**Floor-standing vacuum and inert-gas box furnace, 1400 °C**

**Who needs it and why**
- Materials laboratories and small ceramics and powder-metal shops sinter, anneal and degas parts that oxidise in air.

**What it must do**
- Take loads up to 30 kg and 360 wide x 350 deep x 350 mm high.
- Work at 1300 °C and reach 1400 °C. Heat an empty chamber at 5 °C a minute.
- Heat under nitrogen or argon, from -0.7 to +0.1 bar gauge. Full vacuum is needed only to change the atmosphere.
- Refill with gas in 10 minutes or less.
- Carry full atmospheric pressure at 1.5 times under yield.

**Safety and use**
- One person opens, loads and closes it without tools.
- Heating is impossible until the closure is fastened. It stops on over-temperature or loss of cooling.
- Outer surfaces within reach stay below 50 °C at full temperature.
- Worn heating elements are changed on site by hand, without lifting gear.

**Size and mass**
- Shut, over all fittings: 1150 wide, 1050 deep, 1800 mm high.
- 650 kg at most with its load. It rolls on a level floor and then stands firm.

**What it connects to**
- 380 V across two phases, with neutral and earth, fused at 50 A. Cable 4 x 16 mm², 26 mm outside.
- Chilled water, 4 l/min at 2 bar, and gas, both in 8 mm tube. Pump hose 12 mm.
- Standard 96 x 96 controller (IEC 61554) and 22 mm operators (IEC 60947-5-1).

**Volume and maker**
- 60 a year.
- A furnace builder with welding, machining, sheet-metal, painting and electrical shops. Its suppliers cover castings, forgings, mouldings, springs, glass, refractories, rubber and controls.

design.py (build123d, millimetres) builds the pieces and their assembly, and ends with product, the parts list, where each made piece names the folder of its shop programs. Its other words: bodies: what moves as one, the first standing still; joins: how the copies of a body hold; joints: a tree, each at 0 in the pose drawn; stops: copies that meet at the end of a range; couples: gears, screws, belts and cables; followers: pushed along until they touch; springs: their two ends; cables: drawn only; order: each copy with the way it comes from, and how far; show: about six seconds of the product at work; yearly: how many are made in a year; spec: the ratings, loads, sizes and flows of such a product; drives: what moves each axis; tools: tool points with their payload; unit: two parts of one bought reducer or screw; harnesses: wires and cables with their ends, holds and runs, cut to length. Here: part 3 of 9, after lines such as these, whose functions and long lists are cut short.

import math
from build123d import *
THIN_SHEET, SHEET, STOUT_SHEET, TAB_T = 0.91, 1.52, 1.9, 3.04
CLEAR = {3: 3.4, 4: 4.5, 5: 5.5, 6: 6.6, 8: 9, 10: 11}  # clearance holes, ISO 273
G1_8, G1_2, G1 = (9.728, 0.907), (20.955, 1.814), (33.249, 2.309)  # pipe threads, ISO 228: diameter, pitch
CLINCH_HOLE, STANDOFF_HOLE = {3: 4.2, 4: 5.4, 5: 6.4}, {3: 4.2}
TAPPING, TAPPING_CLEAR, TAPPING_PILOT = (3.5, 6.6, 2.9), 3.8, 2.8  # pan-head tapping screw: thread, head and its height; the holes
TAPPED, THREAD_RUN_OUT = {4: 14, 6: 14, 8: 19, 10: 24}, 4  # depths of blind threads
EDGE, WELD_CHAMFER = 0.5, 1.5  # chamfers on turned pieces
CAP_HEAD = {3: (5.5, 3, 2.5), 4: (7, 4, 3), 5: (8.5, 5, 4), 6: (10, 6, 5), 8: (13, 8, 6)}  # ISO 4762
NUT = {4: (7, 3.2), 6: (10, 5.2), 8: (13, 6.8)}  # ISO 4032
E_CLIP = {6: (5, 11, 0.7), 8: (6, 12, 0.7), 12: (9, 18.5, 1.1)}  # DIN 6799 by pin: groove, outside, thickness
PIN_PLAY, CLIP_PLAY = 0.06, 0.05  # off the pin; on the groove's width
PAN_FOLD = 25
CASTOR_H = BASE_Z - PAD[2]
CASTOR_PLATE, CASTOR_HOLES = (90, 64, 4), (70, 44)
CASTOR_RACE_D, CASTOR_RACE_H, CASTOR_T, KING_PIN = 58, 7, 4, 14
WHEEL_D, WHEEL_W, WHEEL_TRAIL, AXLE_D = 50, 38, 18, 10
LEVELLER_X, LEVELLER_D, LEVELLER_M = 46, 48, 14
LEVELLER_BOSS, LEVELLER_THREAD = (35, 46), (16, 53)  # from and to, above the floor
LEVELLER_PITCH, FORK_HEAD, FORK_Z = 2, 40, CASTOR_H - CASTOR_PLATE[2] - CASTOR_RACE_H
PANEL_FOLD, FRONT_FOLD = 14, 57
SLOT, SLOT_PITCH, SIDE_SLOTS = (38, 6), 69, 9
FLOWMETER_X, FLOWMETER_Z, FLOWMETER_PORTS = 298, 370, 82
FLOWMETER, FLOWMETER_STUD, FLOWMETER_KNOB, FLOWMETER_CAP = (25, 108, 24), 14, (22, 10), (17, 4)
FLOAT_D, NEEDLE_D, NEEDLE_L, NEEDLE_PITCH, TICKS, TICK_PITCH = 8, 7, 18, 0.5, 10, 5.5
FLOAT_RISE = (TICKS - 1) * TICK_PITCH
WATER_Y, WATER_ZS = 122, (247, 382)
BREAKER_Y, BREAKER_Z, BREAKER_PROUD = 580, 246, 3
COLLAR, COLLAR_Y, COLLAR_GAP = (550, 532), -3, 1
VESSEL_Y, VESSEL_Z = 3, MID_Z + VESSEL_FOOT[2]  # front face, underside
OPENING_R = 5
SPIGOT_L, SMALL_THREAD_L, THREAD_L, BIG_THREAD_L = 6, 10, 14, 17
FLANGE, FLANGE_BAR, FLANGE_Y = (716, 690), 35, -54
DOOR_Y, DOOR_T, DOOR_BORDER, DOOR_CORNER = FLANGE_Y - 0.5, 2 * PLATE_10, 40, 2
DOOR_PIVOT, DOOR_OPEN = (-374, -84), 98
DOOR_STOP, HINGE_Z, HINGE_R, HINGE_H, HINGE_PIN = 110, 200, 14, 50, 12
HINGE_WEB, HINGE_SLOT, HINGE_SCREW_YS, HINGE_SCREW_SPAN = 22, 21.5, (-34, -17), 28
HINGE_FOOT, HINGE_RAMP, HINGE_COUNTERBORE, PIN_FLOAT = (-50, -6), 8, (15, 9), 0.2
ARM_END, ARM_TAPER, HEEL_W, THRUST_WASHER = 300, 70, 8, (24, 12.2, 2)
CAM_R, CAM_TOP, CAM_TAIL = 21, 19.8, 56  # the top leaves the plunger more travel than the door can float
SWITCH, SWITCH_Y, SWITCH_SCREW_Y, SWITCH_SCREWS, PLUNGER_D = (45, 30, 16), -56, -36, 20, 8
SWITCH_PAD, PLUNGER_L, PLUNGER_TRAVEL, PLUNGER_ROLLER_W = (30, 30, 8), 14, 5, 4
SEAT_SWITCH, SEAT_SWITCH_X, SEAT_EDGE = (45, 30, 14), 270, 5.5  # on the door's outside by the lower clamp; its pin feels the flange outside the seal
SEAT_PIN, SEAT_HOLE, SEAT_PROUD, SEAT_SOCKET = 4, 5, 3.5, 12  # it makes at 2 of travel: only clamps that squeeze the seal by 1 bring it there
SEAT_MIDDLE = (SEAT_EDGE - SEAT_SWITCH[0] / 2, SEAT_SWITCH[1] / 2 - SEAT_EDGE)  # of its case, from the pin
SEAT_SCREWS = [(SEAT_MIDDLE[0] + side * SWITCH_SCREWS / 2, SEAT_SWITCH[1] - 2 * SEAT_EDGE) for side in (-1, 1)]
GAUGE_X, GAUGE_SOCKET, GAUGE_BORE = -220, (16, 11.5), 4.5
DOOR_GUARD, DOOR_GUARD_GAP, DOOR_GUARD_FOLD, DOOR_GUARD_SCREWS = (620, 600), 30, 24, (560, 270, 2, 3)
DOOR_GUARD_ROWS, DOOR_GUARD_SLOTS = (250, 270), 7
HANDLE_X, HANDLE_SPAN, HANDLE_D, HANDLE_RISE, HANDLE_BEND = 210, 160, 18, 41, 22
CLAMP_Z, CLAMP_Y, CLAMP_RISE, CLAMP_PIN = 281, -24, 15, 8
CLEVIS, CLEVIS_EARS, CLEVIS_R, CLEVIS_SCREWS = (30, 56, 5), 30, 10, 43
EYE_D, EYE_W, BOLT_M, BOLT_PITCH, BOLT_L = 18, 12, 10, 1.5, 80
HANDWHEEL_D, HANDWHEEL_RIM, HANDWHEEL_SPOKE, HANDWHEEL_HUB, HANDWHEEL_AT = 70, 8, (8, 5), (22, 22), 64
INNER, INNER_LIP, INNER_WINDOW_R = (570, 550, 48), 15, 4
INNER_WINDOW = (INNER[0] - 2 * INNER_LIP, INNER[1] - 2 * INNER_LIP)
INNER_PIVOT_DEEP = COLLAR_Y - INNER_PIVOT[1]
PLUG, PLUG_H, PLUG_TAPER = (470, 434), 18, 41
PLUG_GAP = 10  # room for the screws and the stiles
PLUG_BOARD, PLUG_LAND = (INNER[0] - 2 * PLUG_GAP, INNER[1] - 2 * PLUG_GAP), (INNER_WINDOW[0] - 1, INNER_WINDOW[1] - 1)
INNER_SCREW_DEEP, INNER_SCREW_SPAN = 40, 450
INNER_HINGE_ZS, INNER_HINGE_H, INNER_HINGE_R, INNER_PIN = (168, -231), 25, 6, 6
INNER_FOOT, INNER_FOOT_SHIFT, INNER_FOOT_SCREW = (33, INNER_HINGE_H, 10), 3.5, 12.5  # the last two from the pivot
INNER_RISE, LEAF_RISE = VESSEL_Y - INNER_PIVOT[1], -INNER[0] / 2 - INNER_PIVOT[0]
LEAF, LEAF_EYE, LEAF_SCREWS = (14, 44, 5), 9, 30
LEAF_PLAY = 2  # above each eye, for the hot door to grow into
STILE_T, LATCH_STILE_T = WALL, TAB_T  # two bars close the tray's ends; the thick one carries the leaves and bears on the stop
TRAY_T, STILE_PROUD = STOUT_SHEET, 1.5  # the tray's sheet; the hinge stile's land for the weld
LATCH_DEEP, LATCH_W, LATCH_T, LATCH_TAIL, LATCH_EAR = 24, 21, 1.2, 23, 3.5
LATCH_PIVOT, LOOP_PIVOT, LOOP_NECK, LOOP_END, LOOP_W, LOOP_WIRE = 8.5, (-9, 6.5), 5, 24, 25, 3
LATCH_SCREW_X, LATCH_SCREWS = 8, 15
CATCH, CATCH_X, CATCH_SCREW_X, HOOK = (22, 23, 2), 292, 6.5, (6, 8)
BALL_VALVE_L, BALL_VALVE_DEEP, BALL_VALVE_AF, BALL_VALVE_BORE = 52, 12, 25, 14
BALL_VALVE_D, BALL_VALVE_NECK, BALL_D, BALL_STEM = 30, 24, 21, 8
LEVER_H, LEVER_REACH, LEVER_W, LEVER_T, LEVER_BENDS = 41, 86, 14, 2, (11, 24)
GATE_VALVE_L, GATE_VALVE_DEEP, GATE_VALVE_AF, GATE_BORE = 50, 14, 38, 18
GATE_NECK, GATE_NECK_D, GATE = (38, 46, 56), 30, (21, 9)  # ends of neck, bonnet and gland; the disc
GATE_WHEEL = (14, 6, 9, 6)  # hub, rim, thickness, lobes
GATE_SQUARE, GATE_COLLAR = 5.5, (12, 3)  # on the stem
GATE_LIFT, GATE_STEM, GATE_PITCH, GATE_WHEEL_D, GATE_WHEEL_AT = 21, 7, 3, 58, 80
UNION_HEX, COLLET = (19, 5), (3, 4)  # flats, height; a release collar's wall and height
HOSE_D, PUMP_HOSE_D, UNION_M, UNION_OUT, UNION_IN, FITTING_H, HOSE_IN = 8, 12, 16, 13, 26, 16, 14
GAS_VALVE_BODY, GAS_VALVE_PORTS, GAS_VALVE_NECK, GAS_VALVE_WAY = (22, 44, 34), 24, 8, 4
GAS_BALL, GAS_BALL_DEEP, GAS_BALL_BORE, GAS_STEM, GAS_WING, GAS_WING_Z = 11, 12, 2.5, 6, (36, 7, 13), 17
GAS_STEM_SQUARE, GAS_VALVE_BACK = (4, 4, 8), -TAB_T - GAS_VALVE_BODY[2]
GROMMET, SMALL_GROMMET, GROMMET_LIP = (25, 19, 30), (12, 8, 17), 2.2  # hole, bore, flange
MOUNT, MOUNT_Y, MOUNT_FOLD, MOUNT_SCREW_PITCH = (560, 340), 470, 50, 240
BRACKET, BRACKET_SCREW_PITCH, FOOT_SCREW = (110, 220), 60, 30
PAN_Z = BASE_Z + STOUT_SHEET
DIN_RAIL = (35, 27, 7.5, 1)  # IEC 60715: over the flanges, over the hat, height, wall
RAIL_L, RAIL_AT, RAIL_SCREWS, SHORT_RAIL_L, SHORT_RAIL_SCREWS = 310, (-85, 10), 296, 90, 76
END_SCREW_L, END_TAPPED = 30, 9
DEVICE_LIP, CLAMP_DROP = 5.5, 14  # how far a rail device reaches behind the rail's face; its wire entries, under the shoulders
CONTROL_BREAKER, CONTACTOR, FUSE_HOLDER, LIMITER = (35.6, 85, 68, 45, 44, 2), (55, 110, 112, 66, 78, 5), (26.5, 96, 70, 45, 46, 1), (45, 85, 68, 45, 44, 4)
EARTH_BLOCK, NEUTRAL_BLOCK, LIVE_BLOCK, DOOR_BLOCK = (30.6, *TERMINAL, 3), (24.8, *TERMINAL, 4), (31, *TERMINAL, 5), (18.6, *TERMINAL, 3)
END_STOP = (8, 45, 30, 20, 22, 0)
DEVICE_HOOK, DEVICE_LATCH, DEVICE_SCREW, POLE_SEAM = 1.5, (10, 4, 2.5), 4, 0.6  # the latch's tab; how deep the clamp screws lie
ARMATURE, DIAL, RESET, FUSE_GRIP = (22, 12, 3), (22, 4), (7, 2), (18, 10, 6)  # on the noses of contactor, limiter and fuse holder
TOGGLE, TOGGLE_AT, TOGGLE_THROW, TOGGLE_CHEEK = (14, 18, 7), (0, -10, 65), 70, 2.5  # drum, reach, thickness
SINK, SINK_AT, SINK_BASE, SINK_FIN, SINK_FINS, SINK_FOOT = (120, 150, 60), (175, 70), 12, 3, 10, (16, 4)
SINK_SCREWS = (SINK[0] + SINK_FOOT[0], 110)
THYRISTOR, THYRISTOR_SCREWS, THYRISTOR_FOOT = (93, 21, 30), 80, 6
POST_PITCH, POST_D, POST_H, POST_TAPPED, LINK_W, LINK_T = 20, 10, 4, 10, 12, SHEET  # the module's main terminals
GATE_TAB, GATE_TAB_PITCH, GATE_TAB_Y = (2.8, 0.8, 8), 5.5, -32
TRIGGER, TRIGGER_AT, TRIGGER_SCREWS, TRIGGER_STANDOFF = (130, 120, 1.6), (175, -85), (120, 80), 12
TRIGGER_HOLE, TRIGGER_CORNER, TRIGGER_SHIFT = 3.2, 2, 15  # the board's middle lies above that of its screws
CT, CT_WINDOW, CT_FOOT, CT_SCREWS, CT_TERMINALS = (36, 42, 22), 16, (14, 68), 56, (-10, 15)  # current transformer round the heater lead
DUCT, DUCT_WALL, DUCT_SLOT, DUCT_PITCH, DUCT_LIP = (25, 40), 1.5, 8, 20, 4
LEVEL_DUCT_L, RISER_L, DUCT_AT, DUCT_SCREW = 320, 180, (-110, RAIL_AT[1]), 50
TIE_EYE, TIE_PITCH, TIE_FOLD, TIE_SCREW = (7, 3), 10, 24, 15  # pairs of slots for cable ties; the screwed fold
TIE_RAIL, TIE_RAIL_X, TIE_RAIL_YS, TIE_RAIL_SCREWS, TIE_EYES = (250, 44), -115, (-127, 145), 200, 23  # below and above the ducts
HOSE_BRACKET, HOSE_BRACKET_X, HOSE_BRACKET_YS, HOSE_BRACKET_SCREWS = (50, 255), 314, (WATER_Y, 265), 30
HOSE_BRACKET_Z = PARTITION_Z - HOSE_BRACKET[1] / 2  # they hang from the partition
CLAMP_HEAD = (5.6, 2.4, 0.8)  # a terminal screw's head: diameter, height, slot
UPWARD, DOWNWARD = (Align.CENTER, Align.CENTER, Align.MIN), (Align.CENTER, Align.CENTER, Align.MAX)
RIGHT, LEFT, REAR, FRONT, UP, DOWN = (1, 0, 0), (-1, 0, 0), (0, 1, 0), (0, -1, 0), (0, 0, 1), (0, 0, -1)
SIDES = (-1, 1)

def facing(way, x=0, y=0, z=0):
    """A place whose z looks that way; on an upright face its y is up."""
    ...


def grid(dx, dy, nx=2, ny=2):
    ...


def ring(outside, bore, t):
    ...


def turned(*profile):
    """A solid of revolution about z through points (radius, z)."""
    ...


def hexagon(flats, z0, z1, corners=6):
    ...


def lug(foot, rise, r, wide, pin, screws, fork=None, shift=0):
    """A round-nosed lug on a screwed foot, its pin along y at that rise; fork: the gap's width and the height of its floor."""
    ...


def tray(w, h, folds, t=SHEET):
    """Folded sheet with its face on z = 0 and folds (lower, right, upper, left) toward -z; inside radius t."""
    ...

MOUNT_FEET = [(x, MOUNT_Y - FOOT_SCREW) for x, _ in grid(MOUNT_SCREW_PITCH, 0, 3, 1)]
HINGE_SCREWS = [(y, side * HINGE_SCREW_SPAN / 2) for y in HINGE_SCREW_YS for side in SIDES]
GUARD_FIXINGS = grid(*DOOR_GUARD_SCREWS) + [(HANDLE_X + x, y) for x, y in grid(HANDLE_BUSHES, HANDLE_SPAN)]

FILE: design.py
def make_door_guard():  # keeps hands off the hot door; open toward the hinges for the arms
    with BuildPart() as guard:
        add(tray(*DOOR_GUARD, [DOOR_GUARD_FOLD] * 3 + [0]))
        with BuildSketch():
            with Locations(*GUARD_FIXINGS):
                Circle(CLEAR[5] / 2)
            with Locations(*[(HANDLE_X, side * HANDLE_SPAN / 2) for side in SIDES]):
                Circle(CLEAR[6] / 2)
            for row in DOOR_GUARD_ROWS:
                with GridLocations(SLOT_PITCH, 2 * row, DOOR_GUARD_SLOTS, 2):
                    SlotOverall(*SLOT)
        extrude(amount=-SHEET, mode=Mode.SUBTRACT)
    return guard.part


def make_door_handle():
    half = HANDLE_SPAN / 2
    with BuildPart() as handle:
        with BuildLine(Plane.YZ) as bow:
            FilletPolyline((-half, 0), (-half, HANDLE_RISE), (half, HANDLE_RISE), (half, 0), radius=HANDLE_BEND)
        with BuildSketch():
            with Locations((0, -half)):
                Circle(HANDLE_D / 2)
        sweep(path=bow.wire())
        with Locations(*[facing(DOWN, 0, side * half) for side in SIDES]):
            Hole(6 / 2, TAPPED[6])  # M6
    return handle.part


def make_gauge_socket():  # G1/8
    with BuildPart() as boss:
        Cylinder(GAUGE_SOCKET[0] / 2, GAUGE_SOCKET[1], align=UPWARD)
        chamfer(boss.edges().group_by(Axis.Z)[-1], EDGE)
        Hole(G1_8[0] / 2)
    return boss.part


def make_hinge_bracket():  # its origin is the hinge's axis
    seat = -FLANGE[0] / 2 - DOOR_PIVOT[0]
    near, far = (y - DOOR_PIVOT[1] for y in HINGE_FOOT)
    with BuildPart() as bracket:
        with BuildSketch():
            Polygon((-HINGE_R, 0), (HINGE_R, 0), (HINGE_R, near - HINGE_RAMP), (seat, near), (seat, far), (-HINGE_R, far), align=None)
            Circle(HINGE_R)
            Circle(HINGE_PIN / 2, mode=Mode.SUBTRACT)
        extrude(amount=HINGE_H / 2, both=True)
        Box(2 * seat, 2 * HINGE_WEB, HINGE_SLOT, mode=Mode.SUBTRACT)
        with Locations(*[facing(LEFT, -HINGE_R, y - DOOR_PIVOT[1], z) for y, z in HINGE_SCREWS]):
            CounterBoreHole(CLEAR[8] / 2, HINGE_COUNTERBORE[0] / 2, HINGE_COUNTERBORE[1])
    return bracket.part


def make_thrust_washer():
    return ring(*THRUST_WASHER)


def headed_pin(d, grip):
    """A pin that hangs from its head, grooved for a DIN 6799 clip below the grip."""
    groove, _, t = E_CLIP[d]
    with BuildPart() as pin:
        Cylinder(0.75 * d, d / 4, align=UPWARD)
        Cylinder((d - PIN_PLAY) / 2, grip + d / 2, align=DOWNWARD)
        chamfer(pin.edges().group_by(Axis.Z)[-1] + pin.edges().group_by(Axis.Z)[0], EDGE)
        with Locations(facing(DOWN, z=-grip - PIN_FLOAT)):
            add(ring(d, groove, t + CLIP_PLAY), mode=Mode.SUBTRACT)
    return pin.part


def make_door_pin():
    return headed_pin(HINGE_PIN, HINGE_H)


def make_switch_pad():
    with BuildPart() as pad:
        Box(*SWITCH_PAD, align=UPWARD)
        with GridLocations(0, SWITCH_SCREWS, 1, 2):
            Hole(CLEAR[4] / 2)
    return pad.part


def make_door_switch():  # the plunger leaves along z
    long, wide, thick = SWITCH
    with BuildPart() as case:
        Box(thick, wide, long, align=DOWNWARD)
        fillet(case.edges().filter_by(Axis.X), 3)
        Hole(PLUNGER_D / 2 + 0.05, PLUNGER_L)
        with Locations(*[facing(RIGHT, 0, side * SWITCH_SCREWS / 2, SWITCH_Y - SWITCH_SCREW_Y) for side in SIDES]):
            Hole(CLEAR[4] / 2)
    return case.part


def make_door_switch_plunger():
    with BuildPart() as plunger:
        with Locations((0, 0, SWITCH_Y - DOOR_PIVOT[1] - CAM_TOP - PLUNGER_D / 2)):
            Cylinder(PLUNGER_D / 2, PLUNGER_ROLLER_W, rotation=(90, 0, 0))
            Cylinder(PLUNGER_D / 2, PLUNGER_L, align=DOWNWARD)
    return plunger.part


def make_seat_switch():  # its origin is the pin's axis on the door's outside
    with BuildPart() as case:
        with BuildSketch():
            with Locations(SEAT_MIDDLE):
                RectangleRounded(*SEAT_SWITCH[:2], 3)
            with Locations(*SEAT_SCREWS):
                Circle(CLEAR[4] / 2, mode=Mode.SUBTRACT)
        extrude(amount=SEAT_SWITCH[2])
        Hole(SEAT_PIN / 2 + 0.05, SEAT_SOCKET)
    return case.part


def make_seat_switch_plunger():
    with BuildPart() as plunger:
        with Locations((0, 0, SEAT_SOCKET - PLUNGER_TRAVEL)):
            Cylinder(SEAT_PIN / 2, SEAT_SOCKET - PLUNGER_TRAVEL + DOOR_T + SEAT_PROUD, align=DOWNWARD)
        chamfer(plunger.edges().group_by(Axis.Z)[0], EDGE)
    return plunger.part


# ---------------------------------------------------------------- swing clamps


CLEVIS_LUG = dict(foot=CLEVIS, rise=CLAMP_RISE, r=CLEVIS_R, wide=CLEVIS_EARS, pin=CLAMP_PIN,
                  screws=(6, grid(0, CLEVIS_SCREWS, 1, 2)), fork=(EYE_W + 0.4, CLEVIS[2]))


def make_clevis():
    return lug(**CLEVIS_LUG)


def make_clamp_pin():
    return headed_pin(CLAMP_PIN, CLEVIS_EARS)


def make_eye_bolt():  # DIN 444 pattern, along z
    with BuildPart() as bolt:
        Cylinder(BOLT_M / 2, BOLT_L, align=UPWARD)
        chamfer(bolt.edges().group_by(Axis.Z)[-1], 1)
        with Locations(facing(REAR)):
            Cylinder(EYE_D / 2, EYE_W)
            Hole(CLAMP_PIN / 2)
    return bolt.part


def make_handwheel():
    hub, tall = HANDWHEEL_HUB
    with BuildPart() as wheel:
        with Locations((0, 0, tall - HANDWHEEL_RIM)):
            add(ring(HANDWHEEL_D, HANDWHEEL_D - 2 * HANDWHEEL_RIM, HANDWHEEL_RIM))
        fillet(wheel.edges().filter_by(GeomType.CIRCLE), 3)
        with Locations((0, 0, tall - HANDWHEEL_RIM / 2)):
            with PolarLocations(0, 2, angular_range=180):
                Box(HANDWHEEL_D - HANDWHEEL_RIM, *HANDWHEEL_SPOKE)
        add(turned((0, 0), (hub / 2 - 1.5, 0), (hub / 2, tall / 2), (hub / 2, tall), (0, tall)))
        Hole(BOLT_M / 2)
    return wheel.part


# ---------------------------------------------------------------- inner door

INNER_SCREWS = [(way, way[0] * INNER[0] / 2 or side * INNER_SCREW_SPAN / 2, way[1] * INNER[1] / 2 or side * INNER_SCREW_SPAN / 2)
                for way in (LEFT, REAR, FRONT) for side in SIDES]
LEAF_ZS = [z - LEAF_PLAY / 2 for z in INNER_HINGE_ZS]
LEAF_HEIGHTS = [z + side * LEAF_SCREWS / 2 for z in LEAF_ZS for side in SIDES]
STILE_HOLES = [(z, -INNER_PIVOT_DEEP) for z in LEAF_HEIGHTS]
LATCH_HOLES = [(side * LATCH_SCREWS / 2, LATCH_SCREW_X - LATCH_DEEP) for side in SIDES]


def make_inner_tray():  # its face looks into the furnace; the hinges are at +x
    with BuildPart() as door:
        with Locations((-STILE_PROUD / 2, 0)):
            add(tray(INNER[0] - STILE_PROUD, INNER[1], (INNER[2], 0, INNER[2], 0), TRAY_T))
        with BuildSketch():
            RectangleRounded(*INNER_WINDOW, INNER_WINDOW_R)
        extrude(amount=-TRAY_T, mode=Mode.SUBTRACT)
        with Locations(*[facing(way, x, y, -INNER_SCREW_DEEP) for way, x, y in INNER_SCREWS if way != LEFT]):
            Hole(TAPPING_CLEAR / 2, 2 * TRAY_T)
    return door.part


def door_stile(t):
    """TIG welded into an end of the tray, along its face and both folds, and ground flush."""
    with BuildPart() as stile:
        with BuildSketch() as outline:
            with Locations((0, -TRAY_T)):
                Rectangle(INNER[1] - 2 * TRAY_T, INNER[2] - TRAY_T, align=(Align.CENTER, Align.MAX))
            fillet(outline.vertices().group_by(Axis.Y)[-1], TRAY_T)
        extrude(amount=t)
    return stile.part


def make_hinge_stile():
    with BuildPart() as stile:
        add(door_stile(STILE_T))
        with Locations(*STILE_HOLES):
            Hole(4 / 2)  # M4
    return stile.part


def make_latch_stile():
    with BuildPart() as stile:
        add(door_stile(LATCH_STILE_T))
        with Locations(*[(side * INNER_SCREW_SPAN / 2, -INNER_SCREW_DEEP) for side in SIDES]):
            Hole(TAPPING_CLEAR / 2)
        with Locations(*LATCH_HOLES):
            Hole(3 / 2)  # M3
    return stile.part


def make_inner_back():  # left bright, so that it radiates little to the outer door
    with BuildPart() as back:
        with Locations(((LATCH_STILE_T - STILE_T) / 2, 0)):
            add(tray(INNER[0] - STILE_T - LATCH_STILE_T, INNER[1] - 2 * TRAY_T, (PANEL_FOLD, 0, PANEL_FOLD, PANEL_FOLD)))
        with Locations(*[facing(way, x, y, INNER_SCREW_DEEP - INNER[2]) for way, x, y in INNER_SCREWS]):
            Hole(TAPPING_PILOT / 2, PLUG_GAP)
    return back.part


def make_plug():
    with BuildPart() as plug:
        with Locations((0, 0, -TRAY_T)):
            Box(*PLUG_BOARD, INNER[2] - TRAY_T - SHEET, align=DOWNWARD)
        with BuildSketch():
            RectangleRounded(*PLUG_LAND, INNER_WINDOW_R)
        extrude(amount=-TRAY_T)
        with BuildSketch():
            Rectangle(*PLUG)
        extrude(amount=PLUG_H, taper=PLUG_TAPER)
    return plug.part


HINGE_LUG = dict(foot=INNER_FOOT, rise=INNER_RISE, r=INNER_HINGE_R, wide=INNER_HINGE_H, pin=INNER_PIN, screws=(6, [(INNER_FOOT_SCREW, 0)]),
                 fork=(LEAF_EYE + LEAF_PLAY, INNER_RISE - INNER_HINGE_R - 1), shift=INNER_FOOT_SHIFT)
LEAF_LUG = dict(foot=LEAF, rise=LEAF_RISE, r=INNER_HINGE_R, wide=LEAF_EYE, pin=INNER_PIN, screws=(4, grid(0, LEAF_SCREWS, 1, 2)))


def make_inner_hinge():
    return lug(**HINGE_LUG)


def make_inner_leaf():
    return lug(**LEAF_LUG)


def make_inner_pin():
    return headed_pin(INNER_PIN, INNER_HINGE_H)


def latch_cheeks(apart, *outline):
    """Two walls of the latch's strip with that outline in x and z."""
    with BuildPart() as cheeks:
        with BuildSketch(Plane.XZ.offset(apart / 2), Plane.XZ.offset(-apart / 2 - LATCH_T)) as wall:
            Polygon(*outline, align=None)
            fillet(wall.vertices().group_by(Axis.Y)[-1], 2)
        extrude(amount=LATCH_T)
    return cheeks.part


def make_latch_base():  # the loop reaches toward +x
    top = LATCH_PIVOT + LATCH_EAR
    with BuildPart() as base:
        with BuildSketch():
            with Locations(((LATCH_SCREW_X + 4 - LATCH_TAIL) / 2, 0)):
                RectangleRounded(LATCH_SCREW_X + 4 + LATCH_TAIL, LATCH_W, 2)
            with Locations(*[(LATCH_SCREW_X, side * LATCH_SCREWS / 2) for side in SIDES]):
                Circle(CLEAR[3] / 2, mode=Mode.SUBTRACT)
        extrude(amount=LATCH_T)
        add(latch_cheeks(LATCH_W - 2 * LATCH_T, (-LATCH_EAR, 0), (LATCH_EAR, 0), (LATCH_EAR, top), (-LATCH_EAR, top)))
        with Locations(facing(REAR, 0, 0, LATCH_PIVOT)):
            Hole(LOOP_WIRE / 2 + 0.05)
    return base.part


def make_latch_lever():
    top, low, wide = LATCH_PIVOT + LATCH_EAR, LATCH_T + 2, LATCH_W - 2 * LATCH_T - 0.2
    with BuildPart() as lever:
        add(latch_cheeks(wide - 2 * LATCH_T, (-LATCH_TAIL, LATCH_T), (LATCH_EAR, low + 2), (LATCH_EAR, top), (-LATCH_TAIL, top)))
        with Locations((2 - LATCH_TAIL, 0, top)):
            Box(LATCH_TAIL + LOOP_PIVOT[0] - 4, wide, LATCH_T, align=(Align.MIN, Align.CENTER, Align.MAX))
        with Locations(facing(REAR, 0, wide / 2, LATCH_PIVOT), facing(FRONT, 0, -wide / 2, LATCH_PIVOT)):
            Cylinder(LOOP_WIRE / 2, 2 * LATCH_T, align=UPWARD)  # rivets
        with Locations(facing(REAR, LOOP_PIVOT[0], 0, LOOP_PIVOT[1])):
            Hole(LOOP_WIRE / 2 + 0.55)
    return lever.part


def make_latch_loop():
    x, z = LOOP_PIVOT
    with BuildPart() as loop:
        with BuildLine(Plane.XY.offset(z)) as wire:
            FilletPolyline((LOOP_END, 0), (LOOP_END, LOOP_W / 2), (LOOP_NECK, 0), (LOOP_END, -LOOP_W / 2), (LOOP_END, -1), radius=LOOP_WIRE)
        with BuildSketch(Plane(facing(REAR, LOOP_END, 0, z))):
            Circle(LOOP_WIRE / 2)
        sweep(path=wire.wire())
        with Locations(facing(FRONT, LOOP_END, 0, z)):
            Cylinder(LOOP_WIRE / 2, 1, align=UPWARD)  # butt weld
        with Locations(facing(RIGHT, x, 0, z)):
            Cylinder(LOOP_WIRE / 2 + 0.25, LOOP_NECK + LOOP_WIRE - x, align=UPWARD)  # threaded stem
        with Locations(facing(REAR, x, 0, z)):
            Cylinder(LOOP_WIRE / 2 + 0.5, LATCH_W - 2)  # trunnion
    return loop.part

def make_catch():
    left, lip = LOOP_PIVOT[1] + INNER[0] / 2 - CATCH_X - LOOP_WIRE / 2 - 1, VESSEL_Y - COLLAR_Y + LATCH_DEEP - LOOP_END + LOOP_WIRE / 2
    t = CATCH[2]
    with BuildPart() as catch:
        with BuildSketch():
            RectangleRounded(*CATCH[:2], 3)
            with Locations(*[(CATCH_SCREW_X, side * LATCH_SCREWS / 2) for side in SIDES]):
                Circle(CLEAR[3] / 2, mode=Mode.SUBTRACT)
        extrude(amount=t)
        with BuildSketch(Plane.XZ):
            Polygon((left - t, t), (left, t), (left, lip), (left + HOOK[0], lip), (left + HOOK[0], lip + t), (left - t, lip + t), align=None)
        extrude(amount=HOOK[1] / 2, both=True)
    return catch.part


# ---------------------------------------------------------------- valves and fittings


def make_ball_valve_body():  # G1/2 along x, stem up
    end = BALL_VALVE_L / 2
    with BuildPart() as body:
        with Locations(facing(RIGHT), facing(LEFT)):
            add(hexagon(BALL_VALVE_AF, end - BALL_VALVE_DEEP, end))
        with Locations(facing(RIGHT) * Rot(0, 0, -90)):
            r, waist = BALL_VALVE_D / 2, end - BALL_VALVE_DEEP
            add(turned((0, -waist), (r - 3, -waist), (r, 3 - waist), (r, waist - 3), (r - 3, waist), (0, waist)))
        Cylinder(BALL_STEM, BALL_VALVE_NECK, align=UPWARD)
        with Locations(facing(RIGHT, end), facing(LEFT, -end)):
            Hole(G1_2[0] / 2, BALL_VALVE_DEEP + 2)
        with Locations(facing(RIGHT)):
            Hole(BALL_VALVE_BORE / 2)
        Sphere(BALL_D / 2 + 0.05, rotation=(0, 0, 90), mode=Mode.SUBTRACT)
        Cylinder(BALL_STEM / 2 + 0.05, BALL_VALVE_NECK, align=UPWARD, mode=Mode.SUBTRACT)
    return body.part


def make_ball_valve_lever():  # ball, stem, lever and nut
    seat, t = BALL_VALVE_NECK + 0.5, LEVER_T
    with BuildPart() as lever:
        Sphere(BALL_D / 2, rotation=(0, 0, 90))
        Cylinder(BALL_STEM / 2, seat + t + NUT[8][1], align=UPWARD)
        with Locations(facing(RIGHT)):
            Hole(BALL_VALVE_BORE / 2)
        with BuildSketch(Plane.XZ):
            bends = ((-BALL_STEM, seat), (LEVER_BENDS[0], seat), (LEVER_BENDS[1], LEVER_H - t / 2), (LEVER_REACH - 2, LEVER_H - t / 2))
            Polygon(*bends, *[(x, z + t) for x, z in bends[::-1]], align=None)
        extrude(amount=LEVER_W / 2, both=True)
        add(hexagon(NUT[8][0], seat + t, seat + t + NUT[8][1] - 1))
    return lever.part


def make_ball_valve_sleeve():
    start = LEVER_BENDS[1] + 2
    with BuildPart() as sleeve:
        with BuildSketch(Plane(facing(RIGHT, start, 0, LEVER_H))):
            RectangleRounded(LEVER_W + 2.4, LEVER_T + 2.4, 1.5)
        extrude(amount=LEVER_REACH - start)
        with Locations(facing(RIGHT, start, 0, LEVER_H)):
            Box(LEVER_W - 0.04, LEVER_T - 0.04, LEVER_REACH - 2 - start, align=UPWARD, mode=Mode.SUBTRACT)
    return sleeve.part


def make_gate_valve_body():  # G1 along z, stem toward -x
    end, (neck, bonnet, gland), (gate, thick) = GATE_VALVE_L / 2, GATE_NECK, GATE
    with BuildPart() as body:
        Cylinder(GATE_VALVE_AF / 2 - 0.6, GATE_VALVE_L - 2)
        with Locations(facing(UP), facing(DOWN)):
            add(hexagon(GATE_VALVE_AF, end - GATE_VALVE_DEEP + 2, end, corners=8), rotation=(0, 0, 22.5))
        with Locations(facing(LEFT)):
            root, r = GATE_VALVE_AF / 2 + 1, GATE_NECK_D / 2
            add(turned((0, 0), (r - 2.5, 0), (r - 2.5, root), (r, root + 4), (r, neck - 2), (r - 2, neck), (0, neck)))
            add(hexagon(GATE_NECK_D - 6, neck, bonnet))
            add(hexagon(2 * GATE_STEM, bonnet, gland))
        Hole(GATE_BORE / 2)
        with Locations(facing(UP, z=end), facing(DOWN, z=-end)):
            Hole(G1[0] / 2, GATE_VALVE_DEEP + 2)
        with BuildSketch():  # the gate's pocket
            with Locations((-GATE_LIFT / 2, 0)):
                SlotCenterToCenter(GATE_LIFT, gate + 0.2)
        extrude(amount=thick / 2 + 0.05, both=True, mode=Mode.SUBTRACT)
        with Locations(facing(LEFT)):
            Cylinder(GATE_STEM / 2 + 0.05, gland, align=UPWARD, mode=Mode.SUBTRACT)
        with Locations(facing(LEFT, -neck)):
            Cylinder(GATE_COLLAR[0] / 2 + 0.1, GATE_COLLAR[1] + 0.1, mode=Mode.SUBTRACT)
    return body.part


def make_gate_valve_gate():
    with BuildPart() as gate:
        Cylinder(GATE[0] / 2, GATE[1])
        with Locations(facing(LEFT)):
            Hole(GATE_STEM / 2 + 0.05)
    return gate.part


def make_gate_valve_stem():
    with BuildPart() as stem:
        with Locations(facing(LEFT)):
            with Locations((0, 0, GATE_STEM / 2)):
                Cylinder(GATE_STEM / 2, GATE_WHEEL_AT + 3, align=UPWARD)
            with Locations((0, 0, GATE_NECK[0])):
                Cylinder(GATE_COLLAR[0] / 2, GATE_COLLAR[1])
            add(hexagon(NUT[6][0], GATE_WHEEL_AT, GATE_WHEEL_AT + NUT[6][1]))
        with BuildSketch(Plane(facing(LEFT, -GATE_WHEEL_AT))):  # the square that the wheel sits on
            Circle(GATE_STEM)
            Rectangle(GATE_SQUARE, GATE_SQUARE, mode=Mode.SUBTRACT)
        extrude(amount=-GATE_WHEEL[2], mode=Mode.SUBTRACT)
    return stem.part


def make_gate_valve_wheel():
    r, (hub, rim, thick, lobes) = GATE_WHEEL_D / 2, GATE_WHEEL
    with BuildPart() as wheel:
        with BuildSketch(Plane(facing(LEFT, -GATE_WHEEL_AT))) as outline:
            Circle(r)
            with PolarLocations(1.4 * r, lobes):
                Circle(r / 2, mode=Mode.SUBTRACT)  # finger scallops
            fillet(outline.vertices(), rim)
            Circle(0.9 * r - rim, mode=Mode.SUBTRACT)
        extrude(amount=thick / 2, both=True)
        fillet(wheel.faces().filter_by(Axis.X).edges(), 0.4 * rim)
        with Locations(facing(LEFT, -GATE_WHEEL_AT)):
            Cylinder(hub / 2, thick, align=DOWNWARD)
            with PolarLocations(0, lobes, 180 / lobes):
                Box(r - rim, rim - 1, 3, align=(Align.MIN, Align.CENTER, Align.MAX))
            Box(GATE_SQUARE, GATE_SQUARE, thick, align=DOWNWARD, mode=Mode.SUBTRACT)
    return wheel.part


def release_collar(hose):
    """Its sleeve is held in the fitting by a bead."""
    r, (wall, tall) = hose / 2, COLLET
    return turned((r + 0.05, -tall), (r + 1.5, -tall), (r + 1.5, 1 - tall), (r + 1, 1 - tall), (r + 1, 0), (r + wall, 0), (r + wall, tall), (r + 0.05, tall))


def push_in_fitting(thread, threaded, flats, hose):
    with BuildPart() as fitting:
        Cylinder(thread[0] / 2, threaded, align=DOWNWARD)
        add(hexagon(flats, 0, FITTING_H / 2))
        Cylinder(hose / 2 + COLLET[0] + 0.5, FITTING_H, align=UPWARD)
        Hole(hose / 2 - 1)
        with Locations((0, 0, FITTING_H)):
            Hole(hose / 2 + 0.05, HOSE_IN)
            add(release_collar(hose), mode=Mode.SUBTRACT)
    return fitting.part


def make_pump_fitting():  # G1/2
    return push_in_fitting(G1_2, BALL_VALVE_DEEP - 2, 24, PUMP_HOSE_D)


def make_hose_fitting():  # G1/8
    return push_in_fitting(G1_8, SMALL_THREAD_L - 2, 17, HOSE_D)


def make_pump_collar():
    return release_collar(PUMP_HOSE_D)


def make_hose_collar():
    return release_collar(HOSE_D)


def make_union():
    with BuildPart() as union:
        Cylinder(UNION_M / 2, UNION_IN, align=DOWNWARD)
        add(hexagon(UNION_HEX[0], 0, UNION_HEX[1]))
        Cylinder(UNION_M / 2, UNION_OUT, align=UPWARD)
        Hole(HOSE_D / 2 - 1)
        with Locations((0, 0, UNION_OUT), (0, 0, -UNION_IN)):
            Hole(HOSE_D / 2 + 0.05, HOSE_IN)
        with Locations((0, 0, UNION_OUT)):
            add(release_collar(HOSE_D), mode=Mode.SUBTRACT)
    return union.part


def nut(d, flats, tall):
    with BuildPart() as hex_nut:
        add(hexagon(flats, 0, tall))
        Hole(d / 2)
    return hex_nut.part


def make_union_nut():
    return nut(UNION_M, *UNION_HEX)


def make_flowmeter_body():
    wide, tall, deep = FLOWMETER
    with BuildPart() as body:
        Box(*FLOWMETER, align=UPWARD)
        chamfer(body.edges().filter_by(Axis.Y).group_by(Axis.Z)[-1], 1.5)
        with GridLocations(0, FLOWMETER_PORTS, 1, 2):
            Cylinder(FLOWMETER_STUD / 2, UNION_IN, align=DOWNWARD)
            with Locations((0, 0, -UNION_IN)):
                Cylinder(HOSE_D / 2 + 0.05, HOSE_IN, align=UPWARD, mode=Mode.SUBTRACT)
                Cylinder(NEEDLE_D / 2 - 1, UNION_IN + deep / 2, align=UPWARD, mode=Mode.SUBTRACT)
        with Locations(facing(REAR, 0, -FLOWMETER_PORTS / 2, deep / 2)):
            Cone(FLOAT_D / 2 - 0.3, FLOAT_D / 2 + 1.6, FLOWMETER_PORTS + FLOAT_D, align=UPWARD, mode=Mode.SUBTRACT)
        with Locations((0, -FLOWMETER_PORTS / 2, deep)):
            Hole(NEEDLE_D / 2, NEEDLE_L)
        with Locations((0, FLOWMETER_PORTS / 2, deep)):
            Hole(FLOWMETER_STUD / 2, FLOWMETER_CAP[1] + 2)
        with Locations((0, 0, deep)):
            with GridLocations(0, TICK_PITCH, 1, TICKS):
                Box(wide / 3, 0.5, 0.6, mode=Mode.SUBTRACT)
    return body.part


def make_flowmeter_cap():
    with BuildPart() as cap:
        add(hexagon(FLOWMETER_CAP[0], 0, FLOWMETER_CAP[1]))
        Cylinder(FLOWMETER_STUD / 2, FLOWMETER_CAP[1], align=DOWNWARD)
    return cap.part


def make_flowmeter_float():
    with BuildPart() as ball:
        with Locations((0, -FLOAT_RISE / 2, FLOWMETER[2] / 2)):
            Sphere(FLOAT_D / 2)
    return ball.part


def make_flowmeter_knob():
    with BuildPart() as knob:
        with BuildSketch(Plane.XY.offset(2)):
            Circle(FLOWMETER_KNOB[0] / 2)
            with PolarLocations(FLOWMETER_KNOB[0] / 2 + 0.5, 18, 10):
                Circle(1.1, mode=Mode.SUBTRACT)
        extrude(amount=FLOWMETER_KNOB[1])
        with Locations((0, 0, 2)):
            Cylinder(NEEDLE_D / 2, NEEDLE_L + 2, align=DOWNWARD)
    return knob.part


def make_flowmeter_nut():
    return nut(FLOWMETER_STUD, *UNION_HEX)


def make_gas_valve_body():  # its neck passes the plate along z; both ports look inward
    with BuildPart() as body:
        with BuildSketch(Plane.XY.offset(-TAB_T)):
            RectangleRounded(*GAS_VALVE_BODY[:2], 3)
        extrude(amount=-GAS_VALVE_BODY[2])
        with Locations((0, 0, -TAB_T)):
            Cylinder(UNION_M / 2, TAB_T + GAS_VALVE_NECK, align=UPWARD)
        with Locations(*[(x, y, GAS_VALVE_BACK) for x, y in grid(0, GAS_VALVE_PORTS, 1, 2)]):
            Cylinder(HOSE_D / 2 + 0.05, HOSE_IN, align=UPWARD, mode=Mode.SUBTRACT)
            Cylinder(HOSE_D / 2 - 1, GAS_VALVE_WAY - GAS_BALL_DEEP - GAS_VALVE_BACK, align=UPWARD, mode=Mode.SUBTRACT)
        with Locations((0, 0, -GAS_BALL_DEEP)):
            Cylinder(GAS_VALVE_WAY / 2, GAS_VALVE_PORTS, rotation=(90, 0, 0), mode=Mode.SUBTRACT)
            Sphere(GAS_BALL / 2 + 0.05, mode=Mode.SUBTRACT)
            Cylinder(GAS_STEM / 2 + 0.05, GAS_BALL_DEEP + GAS_VALVE_NECK, align=UPWARD, mode=Mode.SUBTRACT)
    return body.part


def make_gas_valve_ball():  # with its stem, shut
    with BuildPart() as ball:
        with Locations((0, 0, -GAS_BALL_DEEP)):
            Sphere(GAS_BALL / 2, rotation=(0, 0, 90))
            Cylinder(GAS_STEM / 2, GAS_BALL_DEEP + GAS_WING_Z, align=UPWARD)
            Cylinder(GAS_BALL_BORE / 2, 2 * GAS_BALL, rotation=(0, 90, 0), mode=Mode.SUBTRACT)
        with Locations((0, 0, GAS_WING_Z)):
            Box(*GAS_STEM_SQUARE, align=UPWARD)
    return ball.part


def make_gas_valve_knob():
    with BuildPart() as knob:
        with BuildSketch(Plane.XY.offset(GAS_WING_Z)):
            SlotOverall(*GAS_WING[:2])
            Circle(UNION_M / 2)
        extrude(amount=GAS_WING[2])
        with Locations((0, 0, GAS_WING_Z)):
            Box(*GAS_STEM_SQUARE, align=UPWARD, mode=Mode.SUBTRACT)
    return knob.part


def grommet(hole, bore, flange, t=SHEET):
    """The lip that is pushed through the sheet stands out half as far as the flange."""
    r, inner, outer, lip = hole / 2, bore / 2, flange / 2, (hole + flange) / 4
    return turned((inner, GROMMET_LIP), (r, GROMMET_LIP), (outer, 1), (outer, 0), (r, 0), (r, -t),
                  (lip, -t), (r - EDGE, -t - GROMMET_LIP), (inner, -t - GROMMET_LIP))


def make_grommet():
    return grommet(*GROMMET)


def make_hose_grommet():
    return grommet(*GROMMET, TAB_T)


def make_small_grommet():
    return grommet(*SMALL_GROMMET)


# ---------------------------------------------------------------- castors, with their origin on the floor


def make_castor_plate():
    with BuildPart() as plate:
        with BuildSketch(Plane.XY.offset(CASTOR_H)):
            RectangleRounded(*CASTOR_PLATE[:2], 6)
            with GridLocations(*CASTOR_HOLES, 2, 2):
                Circle(CLEAR[8] / 2, mode=Mode.SUBTRACT)
        extrude(amount=-CASTOR_PLATE[2])
        with Locations((0, 0, CASTOR_H - CASTOR_PLATE[2])):
            Cylinder(CASTOR_RACE_D / 2, CASTOR_RACE_H, align=DOWNWARD)
            Cylinder(KING_PIN / 2, CASTOR_RACE_H + CASTOR_T, align=DOWNWARD)
        with Locations((0, 0, FORK_Z - CASTOR_T - 0.1)):
            Cylinder(KING_PIN / 2, 1, align=UPWARD)
            Cylinder(KING_PIN / 2 + 3, 2, align=DOWNWARD)  # riveted head
    return plate.part


def make_castor_fork():
    axle, wide, (low, high) = (-WHEEL_TRAIL, WHEEL_D / 2), WHEEL_W + 2 * CASTOR_T + 1, LEVELLER_BOSS
    with BuildPart() as fork:
        with BuildSketch(Plane.XZ):
            Polygon((axle[0] - AXLE_D, axle[1]), (axle[0] + 4, axle[1] - AXLE_D + 1), (CASTOR_RACE_D / 2, low), (CASTOR_RACE_D / 2, high),
                    (FORK_HEAD / 2, high), (FORK_HEAD / 2, FORK_Z), (-FORK_HEAD / 2, FORK_Z), align=None)
            with Locations(axle):
                Circle(AXLE_D + 0.5)
        extrude(amount=wide / 2, both=True)
        with Locations((0, 0, FORK_Z)):
            Cylinder(CASTOR_RACE_D / 2 + 2, CASTOR_T, align=DOWNWARD)
        Box(2 * CASTOR_RACE_D, wide - 2 * CASTOR_T, FORK_Z - CASTOR_T, align=UPWARD, mode=Mode.SUBTRACT)
        with BuildSketch(Plane.XY.offset(low)):  # the nose that carries the foot
            Polygon((LEVELLER_X / 2, -wide / 2), (CASTOR_RACE_D / 2, -wide / 2), (LEVELLER_X + 5, -LEVELLER_M + 1),
                    (LEVELLER_X + 5, LEVELLER_M - 1), (CASTOR_RACE_D / 2, wide / 2), (LEVELLER_X / 2, wide / 2), align=None)
            with Locations((LEVELLER_X, 0)):
                Circle(LEVELLER_M)
                Circle(LEVELLER_M / 2, mode=Mode.SUBTRACT)
        extrude(amount=high - low)
        with Locations((0, 0, FORK_Z)):
            Hole(KING_PIN / 2 + 0.1, CASTOR_T)
        with Locations(facing(REAR, axle[0], 0, axle[1])):
            Hole(AXLE_D / 2)
    return fork.part


def make_castor_axle():
    half = WHEEL_W / 2 + CASTOR_T + 0.5
    with BuildPart() as axle:
        with Locations(facing(REAR, -WHEEL_TRAIL, 0, WHEEL_D / 2)):
            Cylinder(AXLE_D / 2, 2 * half)
            add(hexagon(NUT[8][0], half, half + CASTOR_T))
            add(hexagon(NUT[8][0], -half - CASTOR_T, -half))
    return axle.part


def make_castor_wheel():
    with BuildPart() as wheel:
        with Locations(facing(REAR, -WHEEL_TRAIL, 0, WHEEL_D / 2)):
            Cylinder(WHEEL_D / 2, WHEEL_W)
            fillet(wheel.edges().filter_by(GeomType.CIRCLE), 4)
            Hole(AXLE_D / 2 + 0.1)
    return wheel.part


def make_castor_foot():
    r, stem = LEVELLER_D / 2, LEVELLER_M / 2
    with BuildPart() as foot:
        with Locations((LEVELLER_X, 0)):
            add(turned((0, 0), (r - 1, 0), (r, 1), (r, 6), (r - 3, 9), (stem + 3, 11), (stem, 11), (stem, LEVELLER_THREAD[1]), (0, LEVELLER_THREAD[1])))
            add(hexagon(LEVELLER_M + 3, 11, LEVELLER_THREAD[0]))
    return foot.part


# ---------------------------------------------------------------- electrics

RAIL_HOLES = [(RAIL_AT[0] + side * RAIL_SCREWS / 2, RAIL_AT[1]) for side in SIDES]
SINK_HOLES = [(SINK_AT[0] + x, SINK_AT[1] + y) for x, y in grid(*SINK_SCREWS)]
TRIGGER_HOLES = [(TRIGGER_AT[0] + x, TRIGGER_AT[1] + y) for x, y in grid(*TRIGGER_SCREWS)]
LEVEL_DUCTS_AT = [(DUCT_AT[0], DUCT_AT[1] + side * (RISER_L + DUCT[0]) / 2) for side in SIDES]
RISER_AT = (DUCT_AT[0] - (LEVEL_DUCT_L - DUCT[0]) / 2, DUCT_AT[1])
DUCT_HOLES = [(x + side * (LEVEL_DUCT_L / 2 - DUCT_SCREW), y) for x, y in LEVEL_DUCTS_AT for side in SIDES]
DUCT_HOLES += [(RISER_AT[0], RISER_AT[1] + side * (RISER_L / 2 - DUCT_SCREW)) for side in SIDES]
TIE_RAIL_HOLES = [(TIE_RAIL_X + side * TIE_RAIL_SCREWS / 2, y) for y in TIE_RAIL_YS for side in SIDES]
WATER_EYES = [(0, z - HOSE_BRACKET_Z) for z in WATER_ZS]
GAS_EYES = [(0, FLOWMETER_Z + side * FLOWMETER_PORTS / 2 - HOSE_BRACKET_Z) for side in SIDES]


def make_mounting_plate():
    with BuildPart() as plate:
        add(tray(*MOUNT, (MOUNT_FOLD, PAN_FOLD, PAN_FOLD, PAN_FOLD), STOUT_SHEET))
        with Locations(*[facing(FRONT, -x, -MOUNT[1] / 2, -FOOT_SCREW) for x, _ in MOUNT_FEET]):
            Hole(CLEAR[5] / 2, 2 * STOUT_SHEET)
        with Locations(*RAIL_HOLES, *SINK_HOLES, *DUCT_HOLES):
            Hole(CLINCH_HOLE[4] / 2)
        with Locations(*TRIGGER_HOLES):
            Hole(STANDOFF_HOLE[3] / 2)
        with Locations(*TIE_RAIL_HOLES):
            Hole(CLEAR[4] / 2)
    return plate.part


def make_tie_rail():  # takes the weight of the stiff wires off their terminals
    with BuildPart() as rail:
        add(tray(*TIE_RAIL, (TIE_FOLD, 0, TIE_FOLD, 0)))
        with Locations(*[facing(FRONT, side * TIE_RAIL_SCREWS / 2, -TIE_RAIL[1] / 2, -TIE_SCREW) for side in SIDES]):
            Hole(CLINCH_HOLE[4] / 2, 2 * SHEET)
        with BuildSketch(Plane(facing(REAR, 0, TIE_RAIL[1] / 2, -TIE_SCREW))):
            with GridLocations(TIE_PITCH, 0, TIE_EYES, 1):
                SlotOverall(*TIE_EYE, rotation=90)
        extrude(amount=-SHEET, mode=Mode.SUBTRACT)
    return rail.part


def make_hose_bracket():  # the gas hoses are tied to it; the water hoses slide through it when their panel comes off
    with BuildPart() as bracket:
        add(tray(*HOSE_BRACKET, (0, 0, TIE_FOLD, 0), TAB_T))
        with Locations(*[facing(REAR, side * HOSE_BRACKET_SCREWS / 2, HOSE_BRACKET[1] / 2, -TIE_SCREW) for side in SIDES]):
            Hole(CLEAR[4] / 2, 2 * TAB_T)
        with BuildSketch():
            with Locations(*GAS_EYES):
                with GridLocations(0, TIE_PITCH, 1, 2):
                    SlotOverall(*TIE_EYE)
            with Locations(*WATER_EYES):
                Circle(GROMMET[0] / 2)
        extrude(amount=-TAB_T, mode=Mode.SUBTRACT)
    return bracket.part


def make_breaker_bracket():
    with BuildPart() as bracket:
        add(tray(*BRACKET, (MOUNT_FOLD, PAN_FOLD, 0, PAN_FOLD), TAB_T))
        with Locations(*[facing(FRONT, side * BRACKET_SCREW_PITCH / 2, -BRACKET[1] / 2, -FOOT_SCREW) for side in SIDES]):
            Hole(CLEAR[5] / 2, 2 * TAB_T)
        with Locations(*[(side * SHORT_RAIL_SCREWS / 2, BREAKER_Z - PAN_Z - BRACKET[1] / 2) for side in SIDES]):
            Hole(CLINCH_HOLE[4] / 2)
    return bracket.part


def din_rail(length, screws):
    wide, hat, tall, t = DIN_RAIL
    with BuildPart() as rail:
        with BuildSketch(Plane.YZ):
            Polygon((0, 0), (hat / 2, 0), (hat / 2, tall - t), (wide / 2, tall - t),
                    (wide / 2, tall), (hat / 2 - t, tall), (hat / 2 - t, t), (0, t), align=None)
            mirror(about=Plane.YZ)
        extrude(amount=length / 2, both=True)
        with GridLocations(screws, 0, 2, 1):
            Hole(CLEAR[4] / 2)
    return rail.part


def make_long_rail():
    return din_rail(RAIL_L, RAIL_SCREWS)


def make_short_rail():
    return din_rail(SHORT_RAIL_L, SHORT_RAIL_SCREWS)


def rail_device(size, sliced=False):
    """A housing whose spring latch draws it tight on a top-hat rail along x, whose face is z = 0; a screw clamp above and below for each pole."""
    wide, tall, deep, nose, shoulder, poles = size
    pitch = wide / max(poles, 1)
    with BuildPart() as device:
        with Locations((0, 0, -DEVICE_LIP)):
            Box(wide, tall, DEVICE_LIP + shoulder, align=UPWARD)
        Box(wide, nose, deep, align=UPWARD)
        Box(wide, DIN_RAIL[0] - 2 * DEVICE_HOOK, DEVICE_LIP, align=DOWNWARD, mode=Mode.SUBTRACT)
        Box(wide, DIN_RAIL[0], DIN_RAIL[3], align=DOWNWARD, mode=Mode.SUBTRACT)
        if poles:
            entry = min(0.75 * pitch, 8)
            head = min(entry, (tall - nose) / 3)
            with Locations((0, -tall / 2, -DEVICE_LIP)):
                Box(*DEVICE_LATCH, align=(Align.CENTER, Align.MAX, Align.MIN))
            with Locations(*[(x, y, shoulder) for x, y in grid(pitch, (tall + nose) / 2, poles, 2)]):
                Hole(head / 2, DEVICE_SCREW)
                Box(0.8 * head, CLAMP_HEAD[2], DEVICE_SCREW + CLAMP_HEAD[2], align=DOWNWARD, mode=Mode.SUBTRACT)
            with Locations(*[(x, y, shoulder - CLAMP_DROP) for x, y in grid(pitch, tall, poles, 2)]):
                Box(entry, 2 * entry, entry, mode=Mode.SUBTRACT)
        if sliced:
            with Locations(*[(x, 0, deep) for x, _ in grid(pitch, 0, poles - 1, 1)]):
                Box(POLE_SEAM, nose, POLE_SEAM, align=DOWNWARD, mode=Mode.SUBTRACT)
    return device.part


def breaker_case(size):
    with BuildPart() as case:
        add(rail_device(size, sliced=size[5] > 1))
        with Locations(facing(RIGHT, *TOGGLE_AT)):
            Cylinder(TOGGLE[0] / 2 + 0.2, size[0] - 2 * TOGGLE_CHEEK, mode=Mode.SUBTRACT)
    return case.part


def breaker_lever(size, closed=False):
    drum, reach, thick = TOGGLE
    with BuildPart() as toggle:
        with BuildSketch(Plane(facing(RIGHT, *TOGGLE_AT))):
            Circle(drum / 2)
            with Locations(Rot(0, 0, TOGGLE_THROW / 2 - closed * TOGGLE_THROW)):
                RectangleRounded(thick, reach, 1.5, align=(Align.CENTER, Align.MIN))
        extrude(amount=size[0] / 2 - TOGGLE_CHEEK - 0.2, both=True)
    return toggle.part


def make_contactor():
    with BuildPart() as case:
        add(rail_device(CONTACTOR))
        with Locations((0, 0, CONTACTOR[2])):
            Box(*ARMATURE, align=DOWNWARD, mode=Mode.SUBTRACT)
            Box(ARMATURE[0] / 2, ARMATURE[1] / 2, ARMATURE[2], align=DOWNWARD)  # the armature's flag
    return case.part


def make_fuse_holder():
    with BuildPart() as case:
        add(rail_device(FUSE_HOLDER))
        with Locations((0, (FUSE_HOLDER[3] - FUSE_GRIP[1]) / 2, FUSE_HOLDER[2])):
            Box(*FUSE_GRIP, align=UPWARD)
        chamfer(case.edges().group_by(Axis.Z)[-1].sort_by(Axis.Y)[0], FUSE_GRIP[2] - 1)
    return case.part


def make_limiter():
    with BuildPart() as case:
        add(rail_device(LIMITER))
        with Locations((0, RESET[0], LIMITER[2])):
            Cylinder(DIAL[0] / 2, DIAL[1], align=UPWARD)
        with Locations((0, RESET[0] - LIMITER[3] / 2, LIMITER[2])):
            Cylinder(RESET[0] / 2, RESET[1], align=UPWARD)
    return case.part


def make_earth_block():
    return rail_device(EARTH_BLOCK, sliced=True)


def make_neutral_block():
    return rail_device(NEUTRAL_BLOCK, sliced=True)


def make_live_block():
    return rail_device(LIVE_BLOCK, sliced=True)


def make_door_block():
    return rail_device(DOOR_BLOCK, sliced=True)


def make_end_stop():  # its screw bears on the rail's floor and draws the hooks tight
    with BuildPart() as stop:
        add(rail_device(END_STOP))
        with Locations((0, 0, END_STOP[2])):
            CounterBoreHole(3 / 2, CAP_HEAD[3][0] / 2 + 0.25, END_STOP[2] - END_TAPPED)  # M3
    return stop.part


def make_heat_sink():
    wide, long, tall = SINK
    with BuildPart() as sink:
        with BuildSketch(Plane.XZ):
            with Locations((0, tall - SINK_BASE / 2)):
                Rectangle(wide, SINK_BASE)
            with GridLocations((wide - SINK_FIN) / (SINK_FINS - 1), 0, SINK_FINS, 1):
                Rectangle(SINK_FIN, tall, align=(Align.CENTER, Align.MIN))
            with GridLocations(SINK_SCREWS[0], 0, 2, 1):
                Rectangle(*SINK_FOOT, align=(Align.CENTER, Align.MIN))
        extrude(amount=long / 2, both=True)
        with GridLocations(*SINK_SCREWS, 2, 2):
            Hole(CLEAR[4] / 2)
        with Locations(*[(0, side * THYRISTOR_SCREWS / 2, tall) for side in SIDES]):
            Hole(5 / 2, SINK_BASE)  # M5
    return sink.part


def make_thyristor():
    long, wide, tall = THYRISTOR
    with BuildPart() as module:
        Box(wide, long, THYRISTOR_FOOT, align=UPWARD)
        Box(wide, THYRISTOR_SCREWS - 12, tall - POST_H, align=UPWARD)
        with Locations(*[(x, y, tall) for x, y in grid(0, POST_PITCH, 1, 3)]):
            Cylinder(POST_D / 2, POST_H, align=DOWNWARD)
            Hole(5 / 2, POST_TAPPED)  # M5
        with Locations(*[(x, GATE_TAB_Y, tall - POST_H) for x, _ in grid(GATE_TAB_PITCH, 0, 4, 1)]):
            Box(*GATE_TAB, align=UPWARD)
        with GridLocations(0, THYRISTOR_SCREWS, 1, 2):
            Hole(CLEAR[5] / 2)
    return module.part


def make_thyristor_link():  # puts the two thyristors in inverse parallel
    with BuildPart() as link:
        with BuildSketch():
            SlotCenterToCenter(POST_PITCH, LINK_W, rotation=90)
            with GridLocations(0, POST_PITCH, 1, 2):
                Circle(CLEAR[5] / 2, mode=Mode.SUBTRACT)
        extrude(amount=LINK_T)
    return link.part


def make_current_transformer():  # it stands over a grommet of the partition
    with BuildPart() as transformer:
        with BuildSketch():
            RectangleRounded(*CT[:2], OPENING_R)
        extrude(amount=CT[2])
        with BuildSketch():
            RectangleRounded(*CT_FOOT, OPENING_R)
        extrude(amount=TAB_T)
        Hole(CT_WINDOW / 2)
        Hole(GROMMET[2] / 2 + 1, TAB_T)
        with GridLocations(0, CT_SCREWS, 1, 2):
            Hole(CLEAR[4] / 2)
    return transformer.part


def make_trigger_board():
    with BuildPart() as board:
        with BuildSketch():
            with Locations((0, TRIGGER_SHIFT)):
                RectangleRounded(*TRIGGER[:2], TRIGGER_CORNER)
            with GridLocations(*TRIGGER_SCREWS, 2, 2):
                Circle(TRIGGER_HOLE / 2, mode=Mode.SUBTRACT)
        extrude(amount=TRIGGER[2])
    return board.part


def duct(length, junction=False):
    """Slotted trunking along x; at a junction the fingers are broken out at its -x end."""
    (wide, tall), t = DUCT, DUCT_WALL
    with BuildPart() as trunking:
        Box(length, wide, tall, align=UPWARD)
        with Locations((0, 0, t)):
            Box(length, wide - 2 * t, tall, align=UPWARD, mode=Mode.SUBTRACT)
        with Locations(*[(0, side * wide / 2, tall - DUCT_LIP) for side in SIDES]):
            Box(length, t, t, align=UPWARD, mode=Mode.SUBTRACT)  # grooves for the cover's beads
        with Locations(*[(x, 0, DUCT_SLOT) for x, _ in grid(DUCT_PITCH, 0, length // DUCT_PITCH, 1)]):
            Box(DUCT_SLOT, wide, tall, align=UPWARD, mode=Mode.SUBTRACT)
        if junction:
            with Locations((-length / 2, 0, t)):
                Box(3 * DUCT_PITCH + DUCT_SLOT, wide, tall, align=UPWARD, mode=Mode.SUBTRACT)
        with GridLocations(length - 2 * DUCT_SCREW, 0, 2, 1):
            Hole(CLEAR[4] / 2)
    return trunking.part


def duct_cover(length):
    (wide, tall), t = DUCT, DUCT_WALL
    with BuildPart() as cover:
        with BuildSketch(Plane.YZ):
            a, low = wide / 2, tall - DUCT_LIP
            Polygon((0, tall), (a, tall), (a, low + t), (a - t / 3, low + t), (a, low), (a + t, low), (a + t, tall + t), (0, tall + t), align=None)
            mirror(about=Plane.YZ)
        extrude(amount=length / 2, both=True)
    return cover.part


def make_level_duct():
    return duct(LEVEL_DUCT_L, junction=True)


def make_level_cover():
    return duct_cover(LEVEL_DUCT_L)


def make_riser_duct():
    return duct(RISER_L)


def make_riser_cover():
    return duct_cover(RISER_L - 2 * DUCT_WALL)
